We build welding cells for makers of tubular steel frames, and their hand welders can't keep up. We need a floor-standing six-axis arc welding arm for those cells, 25 a year.

1. It carries 6 kg at the tool flange, with the load's centre up to 100 mm in front of the flange and 50 mm off its axis.
2. It reaches 1,125 mm from the shoulder axis to the wrist centre. The shoulder sits 800 to 1,000 mm above the floor, to suit our tables.
3. Total travel: waist 270°, shoulder 150°, elbow 120°, roll 300°, bend 180°, twist 360°.
4. Speed: at least 90°/s at waist, shoulder and elbow, and 180°/s at the wrist.
5. The wire tip repeats within ±0.2 mm.
6. The tool flange follows ISO 9409-1-40-4-M6. It takes an air-cooled 350 A torch with a 32 mm barrel. No welding current may pass through the bearings.
7. It plugs into our existing cabinet: 320 V DC link, 24 V for brakes, MIL-DTL-5015 connectors in shells 28 and 36.
8. If power fails, no joint drops. A fitter can free one joint at a time with the drives off, but never by accident.
9. Waist, shoulder and elbow survive running into the end of their travel at full speed.
10. Spatter, grinding dust and 40 °C are normal. The main joints are regreased without dismantling.
11. Whatever is bolted to the floor fits in 700 x 1,350 mm. The whole arm weighs under 450 kg, for our 500 kg crane.
12. Aim for a works cost of €20,000 each, with at most €15,000 for all special tooling together.
13. We are a small machine builder with two fitters. Our lathes take work up to 500 mm long.

## Design

## What the load asks of each joint

I size for the arm straight out and level, which is within 1% of the worst pose that the elbow's range allows. With the model's masses, rounded up, the moment at the shoulder is:

- upper arm with cover and leads: 11 kg x 9.81 x 0.31 m = 33 N m
- elbow drive: 19 kg x 9.81 x 0.61 m = 114 N m
- gear case with wrist motors, and forearm: 18 kg x 9.81 x 0.52 m = 92 N m
- roll tube and wrist: 12 kg x 9.81 x 1.01 m = 119 N m
- payload: 6 kg x 9.81 x 1.343 m = 79 N m
- torch hose, allowed for at 1.5 kg/m: 1.2 kg x 9.81 x 0.95 m from the torch to the eye at the elbow, and 3 kg x 9.81 x 0.63 m hanging from that eye = 30 N m

That makes about 467 N m. The payload is only a sixth of it, so weight far out on the arm decides the design.

At the elbow, wrist and payload ask for about 90 N m, since the gear case roughly balances itself. Bend and roll see 59 N x 0.214 m = 12.6 N m plus the hand's own weight, say 14. Twist sees 59 N x 0.05 m = 3 N m.

## Where the weight goes

| Choice | Taken | Rejected, and why |
|---|---|---|
| Elbow drive | on the elbow axis | at the shoulder with a parallel link: saves about 70 N m there, but ties elbow travel to shoulder travel and adds a link with its bearings |
| Wrist motors | behind the elbow | in the wrist: three motors of about 1.1 kg would add 26 N m at the shoulder, which has only 33 to spare |
| Reduction | strain wave gears | planetary gears with 3 arcminutes of play: 1.1 mm at 1.23 m, against ±0.2 mm |
| Upper arm | one box beside the upright | two cheeks: a second casting and bearing to align |
| Pedestal | rolled and welded steel | one large casting: its pattern would eat into the €15,000 |

The links are 610 and 525 mm. The elbow's range ends 15° short of straight, so the wrist centre reaches √(610² + 525² + 2 x 610 x 525 x cos 15°) = 1,125 mm. An upper arm of 600 mm would give that only in line, and 1,115 mm at the end of the range. The upper arm runs beside the turret, so that the forearm comes back over the waist axis. A crossed roller bearing at each main joint takes the tilting moment of the one-sided arm.

## Six drives, three motor sizes

Waist and shoulder share motor and gear, so their parts run in lots of 50. All three motors follow one pattern: frameless stator and rotor, two ball bearings, a spring-applied brake and an encoder.

| Joint | Needed, N m | Motor x ratio, before losses | Gear's rating | Rated / peak, N m |
|---|---|---|---|---|
| Waist | acceleration only | 5.5 x 160 = 880 | 529 | 500 / 1,100 |
| Shoulder | 467 | 880 | 529 | 500 / 1,100 |
| Elbow | 90 | 3 x 160 = 480 | 294 | 290 / 640 |
| Roll | 14 | 0.42 x 80 x 48/30 = 54 | 34 | 34 / 74 |
| Bend | 14 | 0.42 x 100 = 42 | 24 | 24 / 54 |
| Twist | 3 | 0.42 x 50 = 21 | 16 | 12 / 34 |

At 100°/s the main motors turn at 100/6 x 160 = 2,667 rpm, of 3,000. Roll at 200°/s needs 4,267 rpm, of 4,500. The shoulder's brake holds 6 x 160 = 960 N m, twice the load.

## Carrying two motions through a third

The roll gear is hollow. Its output turns a 35 mm tube inside the forearm, and two nested shafts for bend and twist pass through it. In the wrist, mitre gears and short belts bring both motions to the bend axis. The last reduction sits at the joint itself, 100 to 1 for bend and 50 to 1 for twist, so play in belts and mitre gears shrinks by that ratio. The price is coupling: one degree of roll moves bend by 1/100° and twist by 1/50°, one degree of bend moves twist by 1/50°, and the controller must correct for it.

The 8 mm twist shaft would whirl near its top speed of 2,500 rpm if it were held only at its ends. A bronze bush in the middle of the bend tube steadies it.

## Running into the end of travel

At the waist a steel dog meets a polyurethane buffer, 40 mm across and 50 long. I estimate 159 J at full speed, which squeezes it by 38%. The reducer then sees about 2,300 N m of the 2,450 it bears for a moment. The shoulder lands on a similar buffer, 40 long, at each end of its travel. The elbow's dog meets pads of 44 x 36 x 14, which 40 J should squeeze by about a third.

Each dog has two dowels in round holes so that both share the blow. The position of those holes is held within Ø0.015 mm, so each pair is reamed in one set-up or jig.

## Castings where walls are hollow, bar and sheet elsewhere

At 25 a year no die pays. Five patterns cover the hollow shapes; nearly all the rest comes from bar, tube and plate.

| Pieces | Material | Process and what it asks |
|---|---|---|
| Turret | cast iron | sand cast; its weight lies near the waist axis |
| Upper arm, gear case, wrist fork, two covers | aluminium A356 | sand cast, 1.2 to 1.5° of draft on the large walls, openings for the cores |
| Pedestal, connector box | steel S235 | cut, rolled or bent, welded; seats finished after welding |
| Floor plate | steel S235 | flame cut, drilled, tapped |
| Gear and motor housings, forearm | aluminium 6061-T6 | turned; steps open from the ends |
| Output and motor shafts, motor shields | steel C45 | turned |
| Roll tube, bend tube | steel S355 | cut from drawn tube, seats ground; the bend tube, at 632 mm, would be too long for the lathes, so it is bonded from lengths of 385 and 278 mm, held in line in a V-block. Their spigot, 14.5 across and 30 long, carries about 1 N m, which is 0.1 MPa in the bond |
| Waist and elbow stops / dogs | aluminium 6061-T6 / C45 | milled |
| Hood, arm cover | aluminium 5052-H32 | laser cut; the hood bent and welded |
| Cable reel, lead saddle | PA12 | sintered from powder, without tooling |

The upper arm is a closed box, about 182 x 101 mm with 6 mm walls at its narrow part. Away from the hand holes, 1,100 N m gives 1,100,000 / 157,000 mm³ = 7 MPa, against about 60 MPa in fatigue for A356-T6. Stiffness and pouring set the wall there; the hand holes and the blow at the stops are still to be worked out.

The main bought parts are gears, stators, rotors, brakes, encoders, bearings, belts, mitre gears, connectors and torch.

## Leads that must turn with the joints

The two cabinet connectors sit on a box on the pedestal. Three trunks leave it, curl round the foot and rise in a free loop to the shoulder, which takes up the waist's turn. Inside the upper arm the wrist's leads wind on a reel on the elbow shaft. At a radius of 56.5 mm, 135° pays out 133 mm, which a loop in the arm absorbs. The torch hose runs outside, where it can be changed quickly.

Six buttons on the box each release one brake, but only while the other hand holds a sprung key switch. A freed shoulder or elbow sinks, so the arm must be propped first. A phenolic plate behind the torch, its screw recesses filled with silicone, keeps welding current out of the flange.

## Assembly and service

1. Weld the pedestal and finish its seats.
2. Build the motors on the bench.
3. Lower the turret onto the pedestal by hoist rings and fit the waist drive from below; only then bolt the pedestal to the floor plate, which closes it underneath.
4. Fit the shoulder drive, the upper arm with its elbow drive, then the gear case and forearm.
5. Slide in roll gear, tube, shafts and wrist motors as one unit; screw on the wrist fork and build the wrist up in it.
6. Fit leads and covers. Screw the phenolic plate to the flange, fill its screw recesses with silicone, then fit the torch; set the zeros.

The waist motor comes out through a hatch in the pedestal. Grease enters the main gears at plugs and the main bearings at nipples.

## Check against the brief

| Need | Verdict |
|---|---|
| 1 Payload | met at rest, by the sum above: the shoulder uses 467 of 500 N m, torch hose included; heating over a full welding cycle to be tested |
| 2 Reach, shoulder height | met: 1,125 mm with the elbow at the end of its range; shoulder at 885 mm |
| 3 Travel | met at the joints: 300°, 165°, 135°, 340°, 200°, 400°; how the torch hose follows the full twist is to be tested |
| 4 Speed | met: 100°/s; wrist 200, 200 and 300°/s |
| 5 Repeatability | to be tested |
| 6 Flange, torch, insulation | met: M6 on 40 mm, torch bore 32 mm; the flange screws' heads clear the torch bracket by only 1 mm, which grinding dust could bridge, so their recesses are filled with silicone once the screws are tight |
| 7 Cabinet | met for 320 V, 24 V and shells 28 and 36; pin layout, encoder inputs and wrist correction to be agreed with the buyer |
| 8 Brakes and release | met: a brake on every joint, holding twice its load or more (elbow 320 N m of 90, bend 50 of 14) |
| 9 End stops | not shown: the waist's 6% margin rests on an estimated energy, and no sum yet shows what the gears of shoulder and elbow see; work out all three, then test, waist first |
| 10 Regreasing | met at shoulder and elbow; the waist's gear is reached by taking off the hatch, which the buyer must allow; heat, dust and spatter to be tested |
| 11 Floor space, mass | met: 620 x 1,200 mm; about 395 kg by the model's masses, 145 of it floor plate |
| 12 Cost | not costed: parts, hours and patterns must be priced before release; shared main drives, a welded pedestal and only five patterns serve it |
| 13 Lathe length | met: the bend tube is joined from two lengths, and the twist shaft is ground bar that only needs milling; the longest turned piece is the roll tube, 437 mm, and the welded pedestal's top plate is milled |

Weak spots still open: the shoulder's margin is about 7%, with a torch hose of 1.5 kg/m; one of 3 kg/m would use up nearly all of it, so the hose must be weighed. The waist has no overtravel switch, so its buffers take every overrun; it needs one. Twist is zeroed only by eye, on marks, and needs a gauge pin like roll's.

design.py (build123d, millimetres) builds the pieces and their assembly, and ends with product, the parts list, where each made piece names the folder of its shop programs. Its other words: bodies: what moves as one, the first standing still; joins: how the copies of a body hold; joints: a tree, each at 0 in the pose drawn; couples: gears, screws, belts and cables; cables: drawn only; order: each copy with the way it comes from, and how far; show: about six seconds of the product at work; stands: false if it is held, hung or bolted down; mounted: what a wall, door or bench holds; yearly: how many are made in a year; spec: the ratings, loads, sizes and flows of such a product; drives: what moves each axis; tools: tool points with their payload; tolerances: datums, sizes and fits that matter, by piece. Part 1 of 6:

FILE: design.py
"""Six-axis arc welding arm: 6 kg, 1125 mm to the wrist centre, strain wave gears on all axes."""
import math
from collections import defaultdict, namedtuple
from functools import cache
from types import SimpleNamespace as Sizes

from build123d import *


# ---------------------------------------------------------------- screws and fits
Bolts = namedtuple("Bolts", "size points")
PITCH = {3: 0.5, 4: 0.7, 5: 0.8, 6: 1, 8: 1.25, 10: 1.5, 12: 1.75, 16: 2}
TAP_DRILL = {3: 2.5, 4: 3.3, 5: 4.2, 6: 5, 8: 6.8, 10: 8.5, 12: 10.2, 16: 14}
CLEAR = {3: 3.4, 4: 4.5, 5: 5.5, 6: 6.6, 8: 9, 10: 11, 12: 13.5, 16: 18}
SINK = {3: 6.5, 4: 8, 5: 10, 6: 11, 8: 15, 10: 18}
HEAD = {3: (5.5, 2.5), 4: (7, 3), 5: (8.5, 4), 6: (10, 5), 8: (13, 6), 10: (16, 8), 12: (18, 10), 16: (24, 14)}  # ISO 4762: head, key
FIT, WIDE_FIT = 0.04, 0.1  # comes off every spigot; the wide one from 80 across, in a milled bore
PILOT, WIDE_PILOT = 0.02, 0.05  # comes off the spigots that centre a strain wave gear or an encoder; the wide one from 130 across
FREE_SPIGOT = 0.3  # a gear housing is centred by its support bearing, and screwed down after that
DOWEL = {3: 8, 5: 10, 6: 12, 8: 20, 10: 20}  # ISO 2338: diameter, length
DOWEL_ROOM, REAM_STOCK = 0.3, 0.2
DOWEL_SLOT = Sizes(travel=1, play=0.02)  # for a dowel that only clocks a piece which a spigot or another dowel centres
MARK = Sizes(d=2, depth=0.6)  # zero marks, which face each other when a joint is at its zero
LEAD_IN = 0.5
FLAT = 0.5  # depth of a flat for a set screw
# DIN 6885 keys carry the torque in every hub of bend and twist; a set screw opposite the key only keeps the hub in its place
HUB_KEY = Sizes(w=2, pulley=10, gear=8, at=Rot(0, 0, 180))
GRIP_SHIM = 0.15  # friction shim under each flexspline, whose screws alone would slip at the peak torque
END_SHIM = 0.5  # behind each motor's rear bearing and each bend bearing, picked to leave 0.05 of end play
FLOAT = 1  # room for a bearing that doesn't locate its shaft
DRAFT = 1.5


def ring(size, pcd, count, start=0):
    turns = [math.radians(start + 360 * k / count) for k in range(count)]
    return Bolts(size, tuple((pcd / 2 * math.cos(a), pcd / 2 * math.sin(a)) for a in turns))


def grid(size, xs, ys):
    return Bolts(size, tuple((x, y) for x in xs for y in ys))


def centre(size):
    return Bolts(size, ((0, 0),))


def polar(radius, angle):
    return radius * math.cos(math.radians(angle)), radius * math.sin(math.radians(angle))


# ---------------------------------------------------------------- skeleton and pose
SHOULDER_Z, UPPER_ARM, FOREARM = 885, 610, 525  # 1125 to the wrist centre with the elbow 15 degrees short of straight
BASE_TURN = 43  # the pedestal's +x, where its connector box is
LEAN, RISE, ROLL_ANGLE, BEND_ANGLE, TWIST_ANGLE = 27, 6, -22, 10, 22
SHOULDER_RANGE, ELBOW_RANGE = (-75, 90), (-75, 60)  # forward of upright; down from square

# ---------------------------------------------------------------- pedestal
FLOOR_PLATE = Sizes(w=620, l=1200, t=25, corner=10, anchors=grid(20, (-247, 247), (-550, 550)), anchor_hole=24, anchor_seat=50, seat_depth=12)
FOOT = Sizes(d=520, bore=400, t=25, bolts=ring(16, 470, 4, 45))
SHELL = Sizes(d=420, t=5, low=FLOOR_PLATE.t + FOOT.t, high=595, window=18, window_z=(170, 290), earth_z=310)  # window and earth screw
HATCH = Sizes(angle=90, window=58, window_z=(70, 400), arc=70, z=(60, 410), t=2, bolts=grid(5, (-32, 32), (85, 235, 385)))  # degrees round, and heights
TOP = Sizes(d=426, t=20, bore=228, skim=0.5, skim_d=274)
NECK = Sizes(d=340, t=5, h=57)
SEAT = Sizes(d=212, bore=140, h=57 + TOP.skim, spigot=5, flange=270, flange_t=12, bolts=ring(10, 250, 8, 22.5), screw_seat=11)
SHOE = Sizes(d=130, at=250, t=12, bolts=grid(8, (-24, 24), (-285,)))
NAME_PLATE = Sizes(t=1, arc=100, z=(250, 422))
BOX = Sizes(w=160, front=297, t=4, bend=4, z=(125, 550), window=(104, 370), bolts=grid(4, (-192, 0, 192), (-62, 62)))
BOX_Z = sum(BOX.z) / 2
BOX_EARTHS = grid(5, (516 - BOX_Z,), (239, 253))  # on its side, for the earth wires of fence and table
BUTTON = Sizes(d=12, pitch=1, head=14, h=2, l=18, points=grid(12, range(-50, 76, 25), (262,)).points)  # one brake release an axis
LID = Sizes(w=142, h=404, t=5, outlets=((160, 0), (115, -30), (115, 30)), glands=((-75, 38), (-98, 38), (-121, 38)), earth=Bolts(5, ((-160, 25),)))
# MIL-DTL-5015 box receptacles, shells 28 and 36
POWER_INLET = Sizes(at=(-92, -22), flange=51, rear=42, barrel=44.5, bolts=ring(4, 56.1, 4, 45))
SIGNAL_INLET = Sizes(at=(-152, -20), flange=64, rear=53, barrel=57.2, bolts=ring(4, 69.6, 4, 45))
INLET = Sizes(flange_t=3, top=22, tail=12, play=1)
KEY_SWITCH = Sizes(d=22, hole=22.5, bezel=(30, 12), keyhole=(8, 2, 16), tail=16, block=(40, 30, 42), at=(250, 165))  # it enables the buttons
BOARD = Sizes(x=(-55, 100), w=80, t=2.4, stand=10, bolts=grid(3, (-50, 95), (-35, 35)), supply=(-47, -12), contactors=((-47, 10.5), (92, -19.5)),
              monitor=(92, 3), columns=range(-19, 62, 16), key=77, brakes=-30, buttons=30, poles=7.5)
BUFFER = Sizes(d=40, stud=10, plate=2, waist=(50, 15), shoulder=(40, 28))  # heights and studs' lengths
POST = Sizes(d=36, h=18, seat=37)  # under each of the shoulder's buffers
WAIST_STOP = Sizes(angle=-30, r=(179, 212), h=88, foot=20, foot_arc=22, buffer=(198, 70), bolts=Bolts(12, (polar(195, -17.5), polar(195, 17.5))),
                   square=16, seat=31, ledge=(42, 18))  # each buffer's seat lies behind the radius at this angle, above a ledge (height, length)
WAIST_STOP_AT = Rot(0, 0, WAIST_STOP.angle - BASE_TURN)
WAIST_DOG = Sizes(angle=-163, half=6, r=(172, 212), z=(670, 720), step=(192, 701), tapped=17.5, bolts=grid(10, (711,), (-9.5, 9.5)), pins=grid(10, (691,), (-9.5, 9.5)))
WAIST_SWITCH = polar(183, -94 - BASE_TURN)
GREASE_PLUG = Sizes(d=12, pitch=1.5, l=8, tapped=15)
GREASE_PORT = Sizes(d=20, angle=-58)  # in the turret's skirt, in line with the waist bearing's nipple: 18.4 clear, for a coupler of 15
# the wrist's grease ports: M8 x 1 at the mitre gears, M5 at the strain wave gears
MITRE_PLUG, CUP_PLUG = Sizes(d=8, pitch=1, l=8, tapped=10), Sizes(d=5, pitch=PITCH[5], l=5, tapped=7)
# grease nipples DIN 71412 A
GREASE_NIPPLE_D = 6  # thread, major diameter
GREASE_NIPPLE_DEEP = 5.5  # length of the thread
GREASE_NIPPLE_AF = 7  # hexagon, across flats
GREASE_NIPPLE_BODY = 3  # height of the hexagon
GREASE_NIPPLE_ANGLE = 0  # the head's lean from the thread's axis
GREASE_NIPPLE_Z = 3  # height at which the head's axis leaves the thread's
GREASE_NIPPLE_OUT = 0  # along the head's axis to its foot
GREASE_NIPPLE_HEAD = 6.5  # diameter of the head's bead, which the coupler grips
NIPPLE = Sizes(thread=GREASE_NIPPLE_D, tapped=8)

# ---------------------------------------------------------------- bearings: bolted crossed rollers, then bore, outside, width
WAIST_BEARING = Sizes(bore=160, od=295, w=35, pitch=227.5, inner=ring(10, 184, 12), outer=ring(10, 270, 12, 15), sink=10.8)
SHOULDER_BEARING = Sizes(bore=90, od=210, w=25, pitch=147.5, inner=ring(8, 112, 12), outer=ring(8, 187, 12), sink=8.6)
ELBOW_BEARING = Sizes(bore=80, od=165, w=22, pitch=124, inner=ring(5, 97, 10), outer=ring(5, 148, 10), sink=5.4)
for bearing in (WAIST_BEARING, SHOULDER_BEARING, ELBOW_BEARING):
    bearing.seat = bearing.od + (WIDE_PILOT if bearing is WAIST_BEARING else WIDE_FIT)  # only at the waist does the outer ring centre the gear
BALL = {"698": (8, 19, 6), "608": (8, 22, 7), "638": (8, 28, 9), "6803": (17, 26, 5), "6002": (15, 32, 9), "6004": (20, 42, 12),
        "61810": (50, 65, 7), "61814": (70, 90, 10), "61816": (80, 100, 10)}
SEATS = {name: (d, od - 0.015, w) for name, (d, od, w) in BALL.items()}  # housings are N7
FLANGE_BEARING = (40, 65, 10)
NEEDLE_BEARING_BORE = 8  # shaft diameter, inside the needles
NEEDLE_BEARING_OD = 12  # outside diameter, once pressed in
NEEDLE_BEARING_L = 10  # width
NEEDLE_BEARING_NEEDLE = 1.5  # needle diameter
NEEDLE_BEARING_N = 15  # needles
NEEDLE_BEARING_WALL = 0.5  # cup wall
NEEDLE_SEAT = Sizes(d=NEEDLE_BEARING_OD - 0.02, l=NEEDLE_BEARING_L + 0.5)  # N6
COLLAR_D, RIB_D = 10.5, 17  # shoulder of the 8 mm shafts, and between two 698 bearings
STEADY_BUSH, THRUST_WASHER = (8.03, 10.96, 12), (8.1, 15, 1.5)  # of the twist shaft

# ---------------------------------------------------------------- strain wave cup sets; z = 0 is the circular spline's seat
CUP_50 = Sizes(od=170, w=22, low=-33, pd=127, boss=80, boss_t=10.5, bore=40, hub=46, top=31, shaft=19, key=6, ring_t=4,
               spline=ring(8, 150, 12, 15), output=ring(8, 60, 8))
CUP_40 = Sizes(od=135, w=17, low=-28.6, pd=101.6, boss=64, boss_t=8.5, bore=32, hub=31.4, top=24.4, shaft=14, key=5, ring_t=4,
               spline=ring(6, 120, 12, 15), output=ring(6, 50, 8))
CUP_17 = Sizes(od=60, w=6.5, low=-21.4, pd=43.2, boss=27.2, boss_t=3.6, bore=11, hub=18.8, top=11.1, shaft=8, key=0, ring_t=2,
               spline=ring(3, 54, 12), output=ring(3, 19, 6, 30))
ROLL_UNIT = Sizes(od=95, flange=8, body=74, depth=25.5, out=19, out_d=62, recess=31, shaft=26, bore=21, end=-31.5, end_d=34,
                  mount=ring(3, 84, 12, 15), output=ring(4, 46, 8), pulley=ring(3, 27.5, 6))

# ---------------------------------------------------------------- servo motors; z = 0 is the flange face, +z the rear
LARGE = Sizes(name="Large", od=100, flange=126, flange_t=14, pilot=80, length=150, mount=ring(6, 115, 4, 45),
              stator=85, stack=70, stack_at=40, gap=63, hub=51, winding=5.5, rim=2.2, bearing="6004", bearing_at=11.5, seal=(25, 35, 7),
              tip=CUP_50.shaft, reach=45.5, shoulder=15, key=CUP_50.key, key_l=22, end_screw=6,
              shield=26, shield_bolts=ring(4, 92.5, 4, 45), shield_screw=25,
              brake=87, brake_l=36.3, brake_bolts=ring(4, 72, 3, 60), brake_bore=14, brake_key=5, brake_key_l=14, brake_hub=18,
              cover_t=11.7, brake_screw=55, cap=90, cap_l=42, cap_t=5, cap_bolts=ring(4, 56, 4, 45), cap_screw=50, socket_at=130)
MEDIUM = Sizes(name="Medium", od=84, flange=108, flange_t=20, pilot=70, length=150, mount=ring(5, 97, 4, 45),
               stator=70, stack=60, stack_at=50, gap=51, hub=40, winding=5, rim=2, bearing="6002", bearing_at=7.4, seal=(20, 30, 7),
               tip=CUP_40.shaft, reach=39.5, shoulder=15.6, key=CUP_40.key, key_l=18, end_screw=5,
               shield=26, shield_bolts=ring(4, 76.5, 4, 45), shield_screw=25,
               brake=76, brake_l=32, brake_bolts=ring(4, 66, 3, 60), brake_bore=10, brake_key=3, brake_key_l=10, brake_hub=14,
               cover_t=16, brake_screw=55, cap=88, cap_l=42, cap_t=5, cap_bolts=ring(4, 52, 4, 45), cap_screw=50, socket_at=130)
SMALL = Sizes(name="Small", od=62, flange=84, flange_t=6, pilot=40, length=48, mount=ring(4, 74, 4, 45),
              stator=50, stack=14, stack_at=17, gap=35, hub=26, winding=4, rim=1.6, bearing="608", bearing_at=2, seal=None,
              tip=8, reach=40, shoulder=0, key=0, key_l=0, end_screw=0,
              shield=9, shield_bolts=ring(3, 56, 4, 45), shield_screw=10,
              brake=46, brake_l=25, brake_bolts=ring(3, 40, 3, 60), brake_bore=6, brake_key=2, brake_key_l=6, brake_hub=8,
              cover_t=5, brake_screw=35, cap=56, cap_l=21, cap_t=2.5, cap_bolts=ring(3, 42, 3), cap_screw=25, socket_at=38.5)
BOND = Sizes(line=0.1, land=3)  # epoxy round a stator, and the length of the land that centres it
BRAKE_FLOAT = (0.5, 0.3)  # a brake's hub slides so far to its shoulder and to its circlip, so that both linings bear
CIRCLIPS = {6: Sizes(t=0.7, groove=5.7, slot=0.8, lug=2.7, back=1.3, hole=1.2, wide=2.4, gap=1.5),  # DIN 471, by the shaft's diameter
            10: Sizes(t=1, groove=9.6, slot=1.1, lug=3.3, back=1.8, hole=1.5, wide=3, gap=2.4),
            14: Sizes(t=1, groove=13.4, slot=1.1, lug=3.5, back=2.1, hole=1.7, wide=3.4, gap=3.3)}
for motor in (LARGE, MEDIUM, SMALL):
    motor.brake_at = motor.length + motor.shield
    motor.encoder_at = motor.brake_at + motor.brake_l + motor.cover_t
    motor.rear_bearing = motor.length - 5
    motor.shield_floor = motor.length + motor.shield_screw - 2 * motor.shield_bolts.size
    motor.cover = motor.od + 4
    motor.bore = motor.stator + 2 * BOND.line
    motor.clip, motor.clip_at = CIRCLIPS[motor.brake_bore], motor.brake_at + motor.brake_hub + BRAKE_FLOAT[1]
MOTOR_PILOT_H, SHIELD_SPIGOT, AIR_GAP, LEAD_HOLE, SKIRT_LAP, GAP_SEAL = 3, 5, 0.6, 6.6, 3, 0.5
ENCODER = Sizes(d=34, h=11.5, way=18, recess=21, spigot=2.5, disc=20, bore=6, seat=7, hub=10, bolts=ring(3, 27, 2, 90), screw=16)

# ---------------------------------------------------------------- gear housings of axes 1 to 3; z as for the cup sets
MAIN_GEAR = Sizes(name="Main", cup=CUP_50, motor=LARGE, od=190, flange=226, flange_t=18, foot=-170, pilot=160, bore=150, skirt=26, face=46,
                  room=131, seal=(80, 100, 10), support="61816", mount=ring(8, 207, 12, 15), mount_screw=30, spline_screw=50, cup_screw=30, motor_screw=25,
                  plugs=(90, 270), inlet=270, seam=-77)
ELBOW_GEAR = Sizes(name="Elbow", cup=CUP_40, motor=MEDIUM, od=150, flange=184, flange_t=20, foot=-62, pilot=120, bore=100, skirt=21, face=40,
                   room=106, seal=(70, 90, 10), support="61814", mount=ring(6, 168, 8, 22.5), mount_screw=30, spline_screw=45, cup_screw=25, motor_screw=30,
                   plugs=(-50, -100), inlet=90, seam=None)
GEAR_SPIGOT, CUP_GAP, GEAR_PLUG_Z = 5, 4, -25
SEAM = Sizes(w=3, depth=1)

# ---------------------------------------------------------------- turret
TURRET = Sizes(d=350, low=675, rim=724, step_d=300, step=738, blend=4, skirt=330, ceiling=702, pad=707, relief=245, floor=709, edge=6,
               w=250, near=-80, far=68, far_pad=70, pad_d=232, wall=9, room=(-24, 50), room_low=730, pocket=(-68, 822), boss=238, relief_d=165,
               posts=grid(BUFFER.stud, (-101, 101), (-120,)), post_seat=718, switch=(95, 790), gland=(-85, 768))
LIFT = Sizes(thread=16, at=(-18, 828), depth=24, tapped=28, boss=34, plug=(28, 2.5, 10))  # a swivel hoist ring goes in each side; the plug's head and shank
WAIST_FLANGE = ring(8, 104, 12, 15)

# ---------------------------------------------------------------- upper arm: z along it from the shoulder axis
ARM = Sizes(outer=-190, inner=-85, pad=2, wall=6, corner=14, edge=5, access=100, bore=134, head_room=(-174, -120), foot_room=(-178, -101),
            side=((60, -90), (91, -60), (91, 530), (101, 565), (101, 660), (55, 708)), switch=UPPER_ARM - 145, eye=(-150, 628),
            lug=(-92, 78), lug_d=68, vents=((-120, 80), (-101, 80)), vent_depth=18.5, stop_wall=12, stop_z=(60, 160), eye_boss=20, eye_wall=12,
            earth=(30, 185), lead_y=-171, glands=(480, 505))  # the earth lug inside, and the elbow motor's leads at the back
ARM_FEED = Sizes(w=40, t=17, flank=12)  # a rib in the arm's lower end, through which the drum's pad is fed as it freezes
ARM_COVER = Sizes(l=296, w=126, t=2, at=290, corner=4, gap=1.5, wall=7, rim=13, window=(100, 96, 25), windows=((-85, 0), (85, 0)),
                  bolts=grid(4, (-141, 0, 141), (-56, 56)))
SADDLE = Sizes(l=16, w=36, h=34, corner=3, slot=(6.8, 30), at=(-20, 185), bolts=grid(4, (0,), (-12, 12)))
VANE = Sizes(r=(76, 144), w=30, t=2, corner=4, play=0.2, bolts=grid(4, (83, 94), (0,)))
ARM_Y = (ARM.outer + ARM.inner) / 2
DRUM = Sizes(flange=150, flange_t=8, root=126, end=116, h=90, wall=5, end_t=8, bolts=ring(5, 138, 4, 45), sockets=ring(25, 56, 3, 0))

# output shafts: the flange's face, and what it carries
WAIST_SHAFT = Sizes(gear=MAIN_GEAR, face=SHELL.high + MAIN_GEAR.foot - TURRET.floor, flange=124, t=16, spigot=58, bearing=None, link=None,
                    pins=ring(8, 104, 1), bore=50, hollow=190)
SHOULDER_SHAFT = Sizes(gear=MAIN_GEAR, face=ARM.inner - TURRET.far_pad + MAIN_GEAR.foot, flange=136, t=16, spigot=56, bearing=SHOULDER_BEARING,
                       link=Bolts(10, ring(10, 76, 12).points[1:6] + ring(10, 76, 12).points[7:]), pins=ring(10, 76, 2), bore=50, hollow=230)
CASE_Y = 72
ELBOW_SHAFT = Sizes(gear=ELBOW_GEAR, face=ARM.outer + CASE_Y + ELBOW_GEAR.foot, flange=112, t=12, spigot=46, bearing=ELBOW_BEARING,
                    link=ring(8, 64, 8, 22.5), pins=ring(10, 64, 2), bore=40, hollow=114)
SHAFT_SPIGOT = 4
CABLE_WINDOW = Sizes(w=28, l=56, at=-102)
REEL = Sizes(d=106, flange=118, y=(-167, -137), wall=2.5, hub=78, horn=20, throat=10, play=0.3, tie_at=47, tie=(4.8, 1.3))
TRUNK, LEAD, WIRE = 20, 7, 3  # diameters of the cables
SHOULDER_SEAT = ARM.inner + SHOULDER_SHAFT.t + SHOULDER_BEARING.w
ELBOW_SEAT = -CASE_Y - ELBOW_SHAFT.t - ELBOW_BEARING.w

# elbow stops, between arm and gear case: a switch trips 1 degree beyond each end of the range, and the dog meets a pad at 2; angles from +x toward +z
ELBOW_DOG = Sizes(angle=222, half=12, r=(84, 127), t=14, seat=5.5, bolts=grid(8, (95, 117), (0,)), pins=grid(10, (107,), (-13, 13)), boss=58, wall=18)
# a stop's x runs along the pad's striking face, and its y into the pad; the dowels take the blow
ELBOW_STOP = Sizes(r=(84, 103), arc=88, knee=(105, 72), horn=12, t=14, seat=7.5, trip=1, over=2,
                   bolts=Bolts(6, (polar(91, 41), polar(93, 74))), pins=Bolts(10, (polar(93, 30), polar(93, 82))))
ELBOW_PAD = Sizes(x=(85, 129), l=36, t=14, tail=(12, 16, 7), corner=2)

# ---------------------------------------------------------------- gear case and forearm: x along the forearm from the elbow axis
CASE = Sizes(front=55, rear=-205, h=155, nose=70, chamfer_x=5, pad=2, pad_d=104, wall=7, front_wall=16, rear_wall=16, corner=12, edge=5,
             boss=96, boss_y=-55, screw_seat=-59, access=84, access_depth=16, opening=(262, 106), glands=(-38, 12), gland_z=-118)
SIDE_COVER = Sizes(t=4, bolts=ring(4, 94, 4, 45))
PLATE = Sizes(t=12, h=298, w=136, corner=6, bolts=grid(6, (-136, -52, 52, 136), (-61, 61)), cable_holes=grid(20, (-62, 62), (-44, 44)),
              cover_z=(-100, 100), blocks=grid(3, (-26, 26), (-55, 55)), earth=Bolts(5, ((118, 50),)), pins=Bolts(6, ((141, 30), (-141, -30))))
PLATE_X = CASE.rear - PLATE.t
PLATE_HOLE, PLATE_SLOT = (Bolts(PLATE.pins.size, (spot,)) for spot in PLATE.pins.points)  # one dowel places the plate, and the other clocks it
HOOD = Sizes(front=CASE.rear - 0.5, rear=-375, rear_h=121, t=2, bend=3, screw=4, screw_l=12)
STOOL = Sizes(h=42, bore=30, access=8)
BRACKET = Sizes(od=102, spigot=80, h=59.5, slot=54, slot_depth=30, bolts=Bolts(5, tuple(polar(45.5, a) for a in (60, 120, 240, 300))))
ROLL_SEAT = CASE.rear + BRACKET.h
TUBE = Sizes(od=115, bore=95, flange=136, flange_t=12, pilot=105, end=374, spigot=113, spigot_l=22, bolts=ring(5, 125, 8, 22.5), pin=ring(6, 124, 1, 45))
COLLAR = Sizes(od=126, rear=322, lip=6, bore=94, pin=ring(3, 106.5, 1, 90), screw=4, screw_at=335, screw_angles=(60, 180, 300))
ZERO_PIN = Sizes(pin=centre(3), at=TUBE.end + (COLLAR.lip + FLOAT) / 2)  # at roll's zero a gauge pin passes up through the collar into the fork
ROLL_TUBE = Sizes(od=35, wall=3, socket=29.6, socket_l=20, neck=16, rear_t=8, shoulder=86, shoulder_t=4, nose=44, way=20, relief=23, bolts=grid(6, (-30, 30), (-14, 14)))
ROLL_PIN = Sizes(d=5, l=8, bore=3, slit=0.6, floor=11)  # ISO 8752; the radius at which it stands on the floor of its hole
ROLL_OUT = ROLL_SEAT + ROLL_UNIT.out
JOURNAL = TUBE.end - 2 * BALL["61816"][2]
ROLL_TUBE_X = (ROLL_OUT + ROLL_TUBE.rear_t + ROLL_TUBE.neck, JOURNAL - ROLL_TUBE.shoulder_t - ROLL_TUBE.neck)

# belts HTD 3M, 9 wide, and mitre gears
BELT = Sizes(pitch=3, w=9, back=1.2, line=0.38, take_up=1, let_off=5)  # its motor slides in to take it, and out to tension it
PULLEY = Sizes(boss=0.5, flange=1.2, face=10.3, l=13.2, mid=6.85)
BEND_PULLEY_X, ROLL_PULLEY_X = CASE.rear + 0.5, ROLL_SEAT + ROLL_UNIT.end - PULLEY.l
BEND_MOTOR_Z, ROLL_MOTOR_Z = 90, -91.1  # belts of 270 and 300
CROSS_X = -76.5  # belts of 228, each tensioned by an idler on its back
IDLER = Sizes(d=22, flange=26, hub=8, l=12.7, at=12.8, screw=5, travel=6, bracket=(16, -8, 48), t=5, bolts=grid(4, (0,), (23, 38)), spacer=3)
BIG_MITRE = Sizes(module=1.25, teeth=32, face=7, mounting=32.5, hub=26, recess=20, floor=20, screw_at=27)
TUBE_MITRE = Sizes(**{**vars(BIG_MITRE), "mounting": 42.5, "hub": 28, "screw_at": 37.5})  # its long hub puts the set screw behind the needle bearing
SMALL_MITRE = Sizes(module=1, teeth=20, face=4.5, mounting=19, hub=15, recess=0, floor=7.5, screw_at=15, key_at=14)
COUPLING = Sizes(d=20, l=26, screw_at=6)
APEX_X = FOREARM + CROSS_X
BEND_TUBE = Sizes(od=18, bore=11, rear_seat=24, flats=(12, 8), glue_hole=2.5, joint=150, spigot=14.5, spigot_l=30, x=(BEND_PULLEY_X, APEX_X - SMALL_MITRE.mounting - THRUST_WASHER[2] - 0.05))
TWIST_MOTOR_X = PLATE_X - STOOL.h
TWIST_SHAFT_X = (TWIST_MOTOR_X + SMALL.reach + 1, APEX_X - SMALL_MITRE.floor)
NOSE_END = APEX_X - TUBE_MITRE.mounting

# ---------------------------------------------------------------- wrist: from the wrist centre, y along the bend axis
FORK = Sizes(r=88, centre=-35, y=56, gap=44, throat=-46, throat_angle=10, corner=8, neck=122, rear=COLLAR.lip + TUBE.end + 1 - FOREARM,
             room=44, room_end=-57, screw_seat=-94, inlet_z=72, outlet_x=-110, port_spot=12)
COVER = Sizes(rim=70, crown=89, wall=4, shoulder=(58, 82.5), boss=62, boss_y=86, boss_low=79, boss_root=82, bore=50.4, screw_seat=64,
              bolts=ring(4, 158, 4, 45), switch=(76, -15), switch_pad=15, switch_seat=76, plug=(-46, 35, 82))
DARK_CAP = Sizes(d=58, t=3, depth=7, wall=4, o_ring=(47, 2), groove=(-5, -2), pry=(53, 1.2))
TRUNNION = Sizes(od=72, inner=23, flange=90, flange_t=5, boss=26, outer=63.5, bolts=ring(4, 81, 6, 30), jacks=ring(4, 81, 2), port_at=34.5)
CARTRIDGE = Sizes(flange=56, flange_t=4, inner=33.5, bolts=ring(3, 50, 4, 45))
HUB = Sizes(r=32, y=22, step=54, web=17 - GRIP_SHIM, nose=84, nose_x=(38, 52), fillet=6, bolts=ring(4, 74, 6, 30), floor=46.5, port_at=47)
BEND_SEAT = HUB.web + GRIP_SHIM - CUP_17.low
TWIST_SEAT = HUB.nose_x[1] - 2 + CUP_17.w
TWIST_BEARING_X = TWIST_SEAT - CUP_17.top - 1  # the face of the bearing that locates the twist input shaft
BEARING_CUP = Sizes(od=48, rim=45, bore=21, floor=1.6, notch=5, proud=0.2)
FLANGE_X = (82, 108)
TWIST_HOUSING = Sizes(bore=47, web_end=68, port_at=73, spline=Rot(0, 0, 15))
RETAINER = Sizes(end=100, lip=58, seal=(50, 62, 5), bolts=ring(4, 74, 3))
TOOL = Sizes(d=50, recess=25, recess_depth=6, bolts=ring(6, 40, 4, 45), pin=(20, 0), pin_d=6, pin_l=12, pin_depth=7)  # ISO 9409-1-40-4-M6
INSULATOR = Sizes(d=84, t=14, floor=5.4, sink=13, pin_depth=TOOL.pin_l - TOOL.pin_depth + 0.2, washer=(6.4, 12, 1.6), bolts=grid(5, (-14, 14), (-32, 32)),
                  pins=grid(5, (0,), (-32, 32)))
TORCH_AT, TORCH_DIP = (210, 30), 30
HOLDER = Sizes(foot=(10, 76, 40), web=16, l=44, w=54, h=24, gap=0.5, fillet=6, knee=(-20, 8), bolts=grid(5, (-12, 12), (-21, 21)), pin=centre(5), end_play=0.1)
TORCH = Sizes(grip=32, body=38, rear=-100, front=98, neck=15, straight=115, radius=60, angle=45, reach=70, nozzle=20, nozzle_l=48)

# ---------------------------------------------------------------- electrical fittings
SWITCH_12, SWITCH_8 = Sizes(d=12, l=80, sensing=4, gap=2, nut=17), Sizes(d=8, l=50, sensing=2, gap=1, nut=13)
SHORT_SWITCH = Sizes(d=12, l=30, sensing=4, proud=1)
LOCK_NUT_H = 4
M12_PLUG = Sizes(thread=12, pitch=1, tail=5, flange=17, barrel=12, top=13, nut=16, body=14, h=28, arm=24, spot=20)
M25_PLUG = Sizes(thread=25, pitch=1.5, tail=5, flange=33, barrel=27, top=18, nut=35, body=30, h=58, arm=36)
KEYINGS = {"": ("N", 0), " W": ("W", 60), " X": ("X", 275)}  # of the trunks for power and brakes, encoders, and switches
BLOCK = Sizes(l=62, w=20, h=26)
EYE = Sizes(bore=26, wire=6, stud=8, stud_l=10, rise=24)
HOSE_CLAMP = Sizes(bore=21, od=32, l=24, tab=(36, 14, 4))


# ---------------------------------------------------------------- modelling helpers
def axial(x=0, way=1, y=0, z=0):
    """A frame whose z runs along +x or -x, with its own x up."""
    return Plane((x, y, z), (0, 0, 1), (way, 0, 0)).location


def lateral(y=0, way=1, x=0, z=0):
    """A frame whose z runs along +y or -y, with its own x up."""
    return Plane((x, y, z), (0, 0, 1), (0, way, 0)).location


HERE, FLIP = Location(), Rot(180, 0, 0)


def half_section(*corners, edge=LEAD_IN):
    """Half section through (diameter, z) corners, with a lead-in chamfer on each square outside corner."""
    points = [Vector(d / 2, z) for d, z in corners]
    points = [p for p, q in zip(points, points[1:] + points[:1]) if (p - q).length > 1e-6]
    sense = sum(p.cross(q).Z for p, q in zip(points, points[1:] + points[:1]))
    line = []
    for before, here, after in zip(points[-1:] + points, points, points[1:] + points[:1]):
        a, b = here - before, after - here
        shortest = min(a.length, b.length)
        if edge and here.X and shortest >= 1.2 and a.cross(b).Z * sense > 0 and abs(a.dot(b)) < 1e-6:
            size = edge if shortest >= 4 * edge else 0.3
            line += [here - a.normalized() * size, here + b.normalized() * size]
        else:
            line.append(here)
    with BuildSketch(Plane.XZ) as section:
        with BuildLine():
            Polyline(*line, close=True)
        make_face()
    return section.sketch


def turned(*corners, edge=LEAD_IN):
    revolve(half_section(*corners, edge=edge), Axis.Z)


def rounds(points, d, start, end, at=HERE, mode=Mode.ADD):
    with Locations(*[at * Pos(x, y, (start + end) / 2) for x, y in points]):
        Cylinder(d / 2, abs(end - start), mode=mode)


def holes(points, d, start, end, at=HERE):
    rounds(points, d, start, end, at, Mode.SUBTRACT)


def bore(d, start, end, at=HERE, lead=True):
    """A bore on the frame's axis, with a lead-in where it starts."""
    holes([(0, 0)], d, start, end, at)
    if lead:
        with Locations(at * Pos(0, 0, start) * (FLIP if end < start else HERE)):
            Cone(d / 2 + LEAD_IN, d / 2, LEAD_IN, align=(Align.CENTER, Align.CENTER, Align.MIN), mode=Mode.SUBTRACT)


def clearance(bolts, start, end, at=HERE, seat=None):
    """Clearance holes from start to end; counterbored from start down to seat."""
    holes(bolts.points, CLEAR[bolts.size], start, end, at)
    if seat is not None:
        holes(bolts.points, SINK[bolts.size], start, seat, at)


def tapped(bolts, start, end, at=HERE, blind=True):
    """Threads from start to end; a blind hole is drilled three pitches further."""
    holes(bolts.points, bolts.size, start, end, at)
    if blind:
        holes(bolts.points, TAP_DRILL[bolts.size], end, end + math.copysign(3 * PITCH[bolts.size], end - start), at)


def dowel_depth(pins):
    return DOWEL[pins.size] / 2 + DOWEL_ROOM


def reamed(pins, z, way, at=HERE):
    """Blind holes for half of each dowel, from the face at z into the side that way names."""
    depth = dowel_depth(pins)
    holes(pins.points, pins.size, z - way / 2, z + way * depth, at)
    holes(pins.points, pins.size - REAM_STOCK, z, z + way * (depth + 1), at)


def dowel_slots(pins, z, way, at=HERE):
    """Blind slots for half of each dowel, which point at the frame's axis."""
    with BuildSketch(Plane(at * Pos(0, 0, z))) as seats:
        for x, y in pins.points:
            with Locations((x, y)):
                SlotCenterToCenter(DOWEL_SLOT.travel, pins.size + DOWEL_SLOT.play, rotation=math.degrees(math.atan2(y, x)))
    extrude(seats.sketch, way * dowel_depth(pins), mode=Mode.SUBTRACT)


def zero_mark(at):
    holes([(0, 0)], MARK.d, 1, -MARK.depth, at)


def grease_way(at, depth):
    tapped(centre(NIPPLE.thread), 1, -NIPPLE.tapped, at, blind=False)
    holes([(0, 0)], TAP_DRILL[NIPPLE.thread], 0, -depth, at)


def plug_hole(at, depth, p=GREASE_PLUG):
    holes([(0, 0)], p.d, 1, -p.tapped, at)
    holes([(0, 0)], p.d - p.pitch, 0, -depth, at)


def slots(points, d, travel, start, end, turn=0):
    with BuildSketch(Plane.XY.offset(start)) as plan:
        with Locations(*points):
            SlotCenterToCenter(travel, d, rotation=turn)
    extrude(plan.sketch, end - start, mode=Mode.SUBTRACT)


def flat(d, start, end, depth=FLAT):
    with Locations((d / 2 - depth, 0, (start + end) / 2)):
        Box(d, d, abs(end - start), align=(Align.MIN, Align.CENTER, Align.CENTER), mode=Mode.SUBTRACT)


def keyseat(d, width, length, z, at=HERE):
    """DIN 6885 A, on the frame's +x side."""
    with BuildSketch(Plane(at * axial(d / 2 - 0.6 * width, z=z))) as seat:
        SlotOverall(length, width)
    extrude(seat.sketch, width, mode=Mode.SUBTRACT)


def keyway(d, width, start, end, at=HERE):
    with Locations(at * Pos(0, 0, (start + end) / 2)):
        Box(d / 2 + 0.4 * width + 0.2, width, abs(end - start), align=(Align.MIN, Align.CENTER, Align.CENTER), mode=Mode.SUBTRACT)


def side_view(corners, radius, y=0, inset=0):
    """A rounded outline through (x, z) corners, on the plane at y."""
    with BuildSketch(Plane.XZ.offset(-y)) as view:
        with BuildLine():
            Polyline(*corners, close=True)
        make_face()
        if inset:
            offset(amount=-inset, kind=Kind.INTERSECTION)
        if radius:
            fillet(view.vertices(), radius)
    return view.sketch


def drafted(outline, low, high, edge, y=0):
    """The outline, on a parting at y, drawn out to both sides with draft and rounded edges."""
    with BuildPart() as block:
        extrude(outline, high - y, dir=(0, 1, 0), taper=DRAFT)
        extrude(outline, y - low, dir=(0, -1, 0), taper=DRAFT)
        sides = block.faces().sort_by(Axis.Y)
        fillet(sides[0].edges() + sides[-1].edges(), edge)
    return block.part


def drafted_side(x, y, z, parting=0):
    """A frame on a cast wall that stands at x on the parting, with its z outward."""
    way = math.copysign(1, x)
    return Pos(x - way * abs(y - parting) * math.tan(math.radians(DRAFT)), y, z) * Rot(0, 0, way * math.copysign(DRAFT, y - parting)) * axial(way=way)


def wedge(xs, angle, back=0):
    """The outline between two xs whose sides lie at +-angle from the origin, each set back."""
    slope, shift = math.tan(math.radians(angle)), back / math.cos(math.radians(angle))
    return [(x, way * (x * slope - shift)) for way in (-1, 1) for x in xs[::-way]]


def pad(d, start, end, at):
    """A cast boss, d across at its end and wider toward its root."""
    with Locations(at * Pos(0, 0, start) * (FLIP if end < start else HERE)):
        Cone(d / 2 + 0.1 * abs(end - start), d / 2, abs(end - start), align=(Align.CENTER, Align.CENTER, Align.MIN))


# ================================================================ pedestal
def make_floor_plate():
    p = FLOOR_PLATE
    with BuildPart() as plate:
        with BuildSketch():
            RectangleRounded(p.w, p.l, p.corner)
        extrude(amount=p.t)
        holes(p.anchors.points, p.anchor_hole, 0, p.t)  # M20 floor anchors
        holes(p.anchors.points, p.anchor_seat, p.t, p.t - p.seat_depth)
        chamfer(plate.edges().group_by(Axis.Z)[-1], LEAD_IN)
        tapped(FOOT.bolts, 0, p.t, blind=False)
        tapped(SHOE.bolts, 0, p.t, blind=False)
    return plate.part


def make_foot():
    with BuildPart() as foot:
        rounds([(0, 0)], FOOT.d, 0, FOOT.t)
        chamfer(foot.edges().group_by(Axis.Z)[-1], LEAD_IN)
        bore(FOOT.bore, 0, FOOT.t, lead=False)
        clearance(FOOT.bolts, 0, FOOT.t)
    return foot.part


def make_locating_shoe():
    """The foot's rim is pushed against it before the bolts go in."""
    with BuildPart() as shoe:
        with BuildSketch() as plan:
            with Locations((0, -SHOE.at)):
                Circle(SHOE.d / 2)
            Circle(FOOT.d / 2 + 0.5, mode=Mode.SUBTRACT)
            fillet(plan.vertices(), 3)
        extrude(amount=SHOE.t)
        clearance(SHOE.bolts, 0, SHOE.t)
    return shoe.part


def sector(d, t, arc, z, angle=0):
    """A piece of a round wall that has the diameter d at its middle."""
    with BuildPart(mode=Mode.PRIVATE) as wall:
        with BuildSketch(Plane.XZ.rotated((0, 0, angle - arc / 2))):
            with Locations((d / 2, sum(z) / 2)):
                Rectangle(t, z[1] - z[0])
        revolve(axis=Axis.Z, revolution_arc=arc)
    return wall.part


HATCH_SCREWS = [Rot(0, 0, HATCH.angle + angle) * axial(SHELL.d / 2, z=z) for angle, z in HATCH.bolts.points]
SHELL_EARTH = axial(SHELL.d / 2, z=SHELL.earth_z)


def make_shell():
    with BuildPart() as shell:
        turned((SHELL.d, SHELL.low), (SHELL.d, SHELL.high), (SHELL.d - 2 * SHELL.t, SHELL.high), (SHELL.d - 2 * SHELL.t, SHELL.low), edge=0)
        add(sector(SHELL.d, 4 * SHELL.t, SHELL.window, SHELL.window_z), mode=Mode.SUBTRACT)  # cable way into the connector box
        add(sector(SHELL.d, 4 * SHELL.t, HATCH.window, HATCH.window_z, HATCH.angle), mode=Mode.SUBTRACT)
        for at in HATCH_SCREWS:
            tapped(centre(HATCH.bolts.size), 1, -SHELL.t - 1, at, blind=False)
        tapped(centre(LID.earth.size), 1, -SHELL.t - 1, SHELL_EARTH, blind=False)
    return shell.part


def make_hatch():
    """The waist motor comes out here, with its adapter and wave generator."""
    with BuildPart() as hatch:
        add(sector(SHELL.d + HATCH.t, HATCH.t, HATCH.arc, HATCH.z, HATCH.angle))
        for at in HATCH_SCREWS:
            clearance(centre(HATCH.bolts.size), -1, HATCH.t + 1, at)
    return hatch.part


def make_top_plate():
    with BuildPart() as plate:
        rounds([(0, 0)], TOP.d, 0, TOP.t)
        chamfer(plate.edges().filter_by(GeomType.CIRCLE), LEAD_IN)
        bore(TOP.skim_d, TOP.t, TOP.t - TOP.skim, lead=False)
        bore(TOP.bore, TOP.t - TOP.skim, 0)
        tapped(SEAT.bolts, 0, TOP.t, blind=False)
        tapped(WAIST_STOP.bolts, 0, TOP.t, WAIST_STOP_AT, blind=False)
        holes([WAIST_SWITCH], SWITCH_12.d, 0, TOP.t)  # M12 x 1
    return plate.part


def make_neck():
    with BuildPart() as neck:
        turned((NECK.d, 0), (NECK.d, NECK.h), (NECK.d - 2 * NECK.t, NECK.h), (NECK.d - 2 * NECK.t, 0), edge=0)
    return neck.part


def make_name_plate():
    with BuildPart() as plate:
        add(sector(SHELL.d + NAME_PLATE.t, NAME_PLATE.t, NAME_PLATE.arc, NAME_PLATE.z))
    return plate.part


BOX_BACK = math.sqrt((SHELL.d / 2) ** 2 - (BOX.w / 2 - BOX.t) ** 2)  # where the box's sides meet the shell


def box_plan(inset):
    with BuildSketch() as plan:
        with Locations((BOX_BACK, 0)):
            Rectangle(BOX.front - inset - BOX_BACK, BOX.w - 2 * inset, align=(Align.MIN, Align.CENTER))
        fillet(plan.vertices().group_by(Axis.X)[-1], BOX.bend + BOX.t - inset)
    return plan.sketch


BOX_BUTTONS = [lateral(BOX.w / 2, 1, x, z) for z, x in BUTTON.points]
BOX_KEY = lateral(BOX.w / 2, 1, *KEY_SWITCH.at)
BOX_EARTH_SCREWS = [lateral(-BOX.w / 2, -1, x, z) for z, x in BOX_EARTHS.points]


def make_connector_box():
    half = (BOX.z[1] - BOX.z[0]) / 2
    with BuildPart() as box:
        extrude(box_plan(0), half, both=True)
        extrude(box_plan(BOX.t), half, both=True, mode=Mode.SUBTRACT)
        with BuildSketch(Plane.YZ.offset(BOX.front)):
            RectangleRounded(*BOX.window, 8)
        extrude(amount=-BOX.t, mode=Mode.SUBTRACT)
        tapped(BOX.bolts, 0, -BOX.t, axial(BOX.front), blind=False)
        for at in BOX_BUTTONS:
            holes([(0, 0)], BUTTON.d, 0, -BOX.t, at)  # M12 x 1
        holes([(0, 0)], KEY_SWITCH.hole, 0, -BOX.t, BOX_KEY)  # IEC 60947-5-1, D22
        for at in BOX_EARTH_SCREWS:
            tapped(centre(BOX_EARTHS.size), 0, -BOX.t, at, blind=False)
    return box.part


def make_box_end():
    with BuildPart() as end:
        extrude(box_plan(0), BOX.t)
        bore(SHELL.d, 0, BOX.t, lead=False)
    return end.part


def make_box_lid():
    with BuildPart() as lid:
        with BuildSketch():
            RectangleRounded(LID.h, LID.w, 6)
        extrude(amount=LID.t)
        chamfer(lid.edges().group_by(Axis.Z)[-1], LEAD_IN)
        clearance(BOX.bolts, 0, LID.t)
        holes(LID.outlets, M25_PLUG.thread, 0, LID.t)  # M25 x 1.5
        for inlet in (POWER_INLET, SIGNAL_INLET):
            holes([inlet.at], inlet.rear + INLET.play, 0, LID.t)
            tapped(inlet.bolts, 0, LID.t, Pos(inlet.at), blind=False)
        holes(LID.glands, 12, 0, LID.t)  # M12 x 1.5
        tapped(BOARD.bolts, 0, LID.t, blind=False)
        tapped(LID.earth, 0, LID.t, blind=False)
    return lid.part


def make_brake_board():
    with BuildPart() as board:
        with BuildSketch(), Locations((sum(BOARD.x) / 2, 0)):
            Rectangle(BOARD.x[1] - BOARD.x[0], BOARD.w)
        extrude(amount=BOARD.t)
        holes(BOARD.bolts.points, 3.2, 0, BOARD.t)
    return board.part


WAIST_BUFFERS = [Rot(0, 0, way * WAIST_STOP.square) * lateral(-way * WAIST_STOP.seat, way, *WAIST_STOP.buffer) for way in (1, -1)]


def make_waist_stop():
    """A buffer stands on each end of it. The turret's dog meets it 2 degrees beyond the range, and lies square on it at full stroke."""
    s = WAIST_STOP
    with BuildPart() as stop:
        add(sector(sum(s.r), s.r[1] - s.r[0], 2 * s.foot_arc, (0, s.h)))
        for at in WAIST_BUFFERS:
            with Locations(at * Pos(s.foot - s.buffer[1], 0, s.ledge[1]), at * Pos(s.ledge[0] - s.buffer[1], 0)):
                Box(s.h, s.h, s.h, align=(Align.MIN, Align.CENTER, Align.MIN), mode=Mode.SUBTRACT)
            tapped(centre(BUFFER.stud), 0, -BUFFER.waist[1] - 2.5, at)
        clearance(s.bolts, 0, s.foot)
    return stop.part


def make_waist_dog():
    d = WAIST_DOG
    with BuildPart() as dog:
        with BuildSketch(Plane.XY.offset(d.z[0])):
            Polygon(*wedge(d.r, d.half), align=None)
        extrude(amount=d.z[1] - d.z[0])
        with Locations((d.step[0], 0, d.step[1])):
            Box(d.r[0], d.r[0], d.r[0], align=(Align.MIN, Align.CENTER, Align.MIN), mode=Mode.SUBTRACT)
        clearance(d.bolts, d.r[0], d.step[0], axial())
        reamed(d.pins, d.r[0], 1, axial())
    return dog.part


def make_shoulder_stop():
    with BuildPart() as post:
        turned((CLEAR[BUFFER.stud], 0), (POST.d, 0), (POST.d, POST.h), (CLEAR[BUFFER.stud], POST.h))
    return post.part


SEAT_LOW = TOP.skim - TOP.t


def make_bearing_seat():
    """The waist bearing stands on it and the gear housing hangs from it, so that both lie on turned faces of one piece."""
    s, pilot, boss, recess = SEAT, WAIST_BEARING.bore - PILOT, TOP.bore - WIDE_FIT, SEAT_LOW + GEAR_SPIGOT + 1
    with BuildPart() as seat:
        turned((MAIN_GEAR.pilot, SEAT_LOW), (boss, SEAT_LOW), (boss, 0), (s.flange, 0), (s.flange, s.flange_t), (s.d, s.flange_t), (s.d, s.h), (pilot, s.h),
               (pilot, s.h + s.spigot), (s.bore, s.h + s.spigot), (s.bore, recess), (MAIN_GEAR.pilot, recess))
        clearance(WAIST_BEARING.inner, SEAT_LOW, s.h, seat=SEAT_LOW + s.screw_seat)
        clearance(s.bolts, 0, s.flange_t)
        tapped(MAIN_GEAR.mount, SEAT_LOW, SEAT_LOW + 14)
    return seat.part


# ================================================================ drives of axes 1 to 3
def seal_seat(g):
    """Top and bottom of the bore for the output shaft's seal and support bearing."""
    top = g.cup.low - CUP_GAP
    return top, top - g.seal[2] - BALL[g.support][2] - 1


def gear_plugs(g):
    """The old grease leaves here, beyond the teeth."""
    return [Rot(0, 0, angle) * axial(g.od / 2, z=GEAR_PLUG_Z) for angle in g.plugs]


def gear_inlet(g):
    """Fresh grease goes in here, onto the wave generator's bearing; its only way out is through the teeth."""
    return Rot(0, 0, g.inlet) * axial(g.od / 2, z=(g.skirt + g.face) / 2)


def make_gear_housing(g):
    top, low = seal_seat(g)
    pilot, end, seat = g.pilot - FREE_SPIGOT, g.foot - GEAR_SPIGOT, SEATS[g.support][1]
    with BuildPart() as housing:
        turned((pilot, end), (pilot, g.foot), (g.flange, g.foot), (g.flange, g.foot + g.flange_t), (g.od, g.foot + g.flange_t), (g.od, g.skirt),
               (g.cup.od, g.skirt), (g.cup.od, 0), (g.room, 0), (g.room, top), (seat, top), (seat, low), (g.seal[1] - 6, low), (g.seal[1] - 6, low - 6),
               (g.bore, low - 6), (g.bore, end), edge=1)
        clearance(g.mount, g.foot, g.foot + g.flange_t)
        tapped(g.cup.spline, 0, -2.5 * g.cup.spline.size)
        for at in gear_plugs(g):
            plug_hole(at, (g.od - g.room) / 2 + 1)
        if g.seam:
            floor = g.od - 2 * SEAM.depth
            revolve(half_section((floor, g.seam), (g.flange, g.seam), (g.flange, g.seam + SEAM.w), (floor, g.seam + SEAM.w), edge=0), Axis.Z, mode=Mode.SUBTRACT)
    return housing.part


def spline_screw_seat(g):
    return g.face - g.cup.spline.size - 1


def make_motor_adapter(g):
    spigot, shoulder = g.cup.od - WIDE_PILOT, g.skirt + 0.3  # it bears on the circular spline, not on the housing
    with BuildPart() as adapter:
        turned((spigot, g.cup.w), (spigot, shoulder), (g.od, shoulder), (g.od, g.face), (g.motor.pilot, g.face), (g.motor.pilot, g.cup.w + 3),
               (g.room, g.cup.w + 3), (g.room, g.cup.w), edge=1)
        clearance(g.cup.spline, g.face, g.cup.w, seat=spline_screw_seat(g))
        tapped(g.motor.mount, g.face, g.face - 13)
        plug_hole(gear_inlet(g), (g.od - g.motor.pilot) / 2 + 1)
    return adapter.part


def make_clamp_ring(cup):
    with BuildPart() as washer:
        turned((cup.boss, 0), (cup.boss, cup.ring_t), (cup.bore, cup.ring_t), (cup.bore, 0))
        clearance(cup.output, 0, cup.ring_t)
    return washer.part


def make_output_shaft(s):
    cup, d, back = s.gear.cup, s.gear.seal[0], s.face + s.t
    end, spigot, pilot, shoulder = s.face - SHAFT_SPIGOT, s.spigot - (FIT if s.bearing else PILOT), cup.bore - PILOT, cup.low - GRIP_SHIM
    seat = [(s.bearing.bore - PILOT, back), (s.bearing.bore - PILOT, back + s.bearing.w), (d, back + s.bearing.w)] if s.bearing else [(d, back)]
    with BuildPart() as shaft:
        turned((s.bore, end), (spigot, end), (spigot, s.face), (s.flange, s.face), (s.flange, back), *seat, (d, shoulder), (pilot, shoulder),
               (pilot, cup.low + 5), (0, cup.low + 5), (0, end + s.hollow), (s.bore, end + s.hollow), edge=1)
        tapped(cup.output, shoulder, cup.low - 2.5 * cup.output.size)
        if s.bearing:
            reamed(s.pins, s.face, 1)
            clearance(s.bearing.inner, s.face, back, seat=s.face + s.bearing.inner.size + 1)
            tapped(s.link, s.face, s.face + 2.2 * s.link.size)
        else:
            dowel_slots(s.pins, s.face, 1)
            clearance(WAIST_FLANGE, s.face, back)
        if s is ELBOW_SHAFT:  # the wrist's cables come in from the upper arm here, and leave along the axis
            with BuildSketch(Plane(axial(way=-1, z=CABLE_WINDOW.at))):
                SlotOverall(CABLE_WINDOW.l, CABLE_WINDOW.w)
            extrude(amount=d, mode=Mode.SUBTRACT)
    return shaft.part


REEL_FRAME = Plane.XZ.location  # its x and y are the forearm's x and z
REEL_Z = (-REEL.y[1] - REEL.wall, -REEL.y[1], -REEL.y[0], REEL.wall - REEL.y[0])
HORN_ANGLE = -math.degrees(math.acos((REEL.horn + LEAD / 2) / (REEL.d / 2 - REEL.horn)))  # where the horn runs into the drum
HORN = polar(REEL.d / 2 - REEL.horn, HORN_ANGLE)
REEL_TIE = Rot(0, 0, HORN_ANGLE + 10)


def make_cable_reel():
    """On the elbow shaft, against its shoulder. The wrist's leads come out of the window round its horn, where a tie keeps them still;
    beyond that they wind on and off its drum, at a radius of 8 diameters."""
    r, (low, floor, roof, high), hole, end = REEL, REEL_Z, ELBOW_GEAR.seal[0] + REEL.play, -ELBOW_SEAT
    with BuildPart() as reel:
        turned((hole, end), (r.hub, end), (r.hub, low), (r.flange, low), (r.flange, floor), (r.d, floor), (r.d, roof), (r.flange, roof), (r.flange, high), (hole, high))
        with BuildSketch(Plane.XY.offset(floor)):
            Polygon((LEAD / 2 - r.throat, 0), (LEAD / 2 - r.throat, -r.flange), polar(r.flange, HORN_ANGLE), (0, 0), align=None)
            with Locations(HORN):
                Circle(r.horn - 0.01, mode=Mode.SUBTRACT)
        extrude(amount=roof - floor, mode=Mode.SUBTRACT)
        with Locations(REEL_TIE * Pos(r.tie_at, 0, low)):
            Box(2 * r.tie[1] + 1, r.tie[0] + 1, high - low, align=(Align.MAX, Align.CENTER, Align.MIN), mode=Mode.SUBTRACT)
    return reel.part

# ================================================================ servo motors
def make_motor_housing(m):
    """The stator stands on a shoulder, centred by a short land. Its epoxy is cured at 100 C, so that no warming in service pulls on the film."""
    _, seat, width = SEATS[m.bearing]
    room, pilot, front, land = m.stator - 2 * m.rim, m.pilot - (PILOT if m.seal else FIT), -MOTOR_PILOT_H, m.stack_at + BOND.land
    mouth = [(seat - 4, m.seal[2] + front), (m.seal[1], m.seal[2] + front), (m.seal[1], front)] if m.seal else [(seat - 4, front)]
    with BuildPart() as housing:
        turned((pilot, front), (pilot, 0), (m.flange, 0), (m.flange, m.flange_t), (m.od, m.flange_t), (m.od, m.length), (m.bore, m.length),
               (m.bore, land + LEAD_IN), (m.stator + FIT, land), (m.stator + FIT, m.stack_at), (room, m.stack_at), (room, m.bearing_at + width),
               (seat, m.bearing_at + width), (seat, m.bearing_at), (seat - 4, m.bearing_at), *mouth)
        tapped(m.shield_bolts, m.length, m.length - 2.6 * m.shield_bolts.size)
        if m.seal:  # power socket, M12 x 1
            clearance(m.mount, 0, m.flange_t)
            holes([(0, 0)], M12_PLUG.thread, m.stator / 2 - 2, m.od, axial(z=m.socket_at))
            holes([(0, 0)], M12_PLUG.spot, m.od / 2 - 1.5, m.od, axial(z=m.socket_at))
        else:
            slots(m.mount.points, CLEAR[m.mount.size], 2 * BELT.take_up, 0, m.flange_t, 90)
            holes([(0, 0)], LEAD_HOLE, m.stator / 2 - 2, m.od, axial(z=m.socket_at))
    return housing.part


def make_motor_shield(m):
    """Steel, since the brake's disc rubs on its back."""
    _, seat, width = SEATS[m.bearing]
    spigot, front, shoulder = m.bore - FIT, m.length - SHIELD_SPIGOT, m.rear_bearing + width + END_SHIM
    with BuildPart() as shield:
        turned((spigot, front), (spigot, m.length), (m.od - PILOT, m.length), (m.od - PILOT, m.brake_at), (seat - 4, m.brake_at), (seat - 4, shoulder), (seat, shoulder), (seat, front))
        clearance(m.shield_bolts, m.length, m.brake_at)
        holes(m.shield_bolts.points, SINK[m.shield_bolts.size + 1], m.brake_at, m.shield_floor)  # the brake cover's skirt shuts these
        tapped(m.brake_bolts, m.brake_at, m.brake_at - 2 * m.brake_bolts.size - 0.5)
    return shield.part


def brake_lead_z(m):
    return m.brake_at + 0.6 * m.brake_l


def make_brake_cover(m):
    """Its skirt centres it on the shield and its spigot centres the encoder; a long narrow gap round the shaft keeps the brake's dust from the disc."""
    e, skirt, back, gap = ENCODER, m.shield_floor - SKIRT_LAP, m.brake_at + m.brake_l, m.brake_bore + GAP_SEAL
    spigot, end = e.recess - PILOT, m.encoder_at + e.spigot
    with BuildPart() as cover:
        turned((m.cover, skirt), (m.cover, m.encoder_at), (spigot, m.encoder_at), (spigot, end), (e.way, end), (e.way, m.encoder_at), (0, m.encoder_at),
               (0, back), (m.od, back), (m.od, skirt))
        bore(gap, back, m.encoder_at, lead=False)
        clearance(m.brake_bolts, back, m.encoder_at)
        tapped(ENCODER.bolts, back, m.encoder_at, blind=False)
        tapped(m.cap_bolts, back, m.encoder_at, blind=False)
        holes([(0, 0)], LEAD_HOLE, m.od / 2 - 2, m.cover, axial(z=brake_lead_z(m)))
    return cover.part


def encoder_lead_z(m):
    return m.encoder_at + (18 if m.seal else 8)


def make_encoder_cap(m):
    end, room = m.encoder_at + m.cap_l, m.cap - 2 * m.cap_t
    with BuildPart() as cap:
        turned((m.cap, m.encoder_at), (m.cap, end), (0, end), (0, end - m.cap_t), (room, end - m.cap_t), (room, m.encoder_at), edge=1)
        clearance(m.cap_bolts, end - m.cap_t, end)
        if m.seal:  # encoder socket, M12 x 1
            holes([(0, 0)], M12_PLUG.thread, room / 2 - 2, m.cap, axial(z=encoder_lead_z(m)))
            holes([(0, 0)], M12_PLUG.spot, m.cap / 2 - 1.5, m.cap, axial(z=encoder_lead_z(m)))
        else:
            holes([(0, 0)], LEAD_HOLE, room / 2 - 2, m.cap, Rot(0, 0, 180) * axial(z=encoder_lead_z(m)))
    return cap.part


def key_z(m):
    return -(m.reach + m.shoulder) / 2


MOTOR_KEYS = [PLATE_X - x - PULLEY.mid for x in (BEND_PULLEY_X, ROLL_PULLEY_X)]  # under the bend pulley, and under the roll pulley or the twist coupling
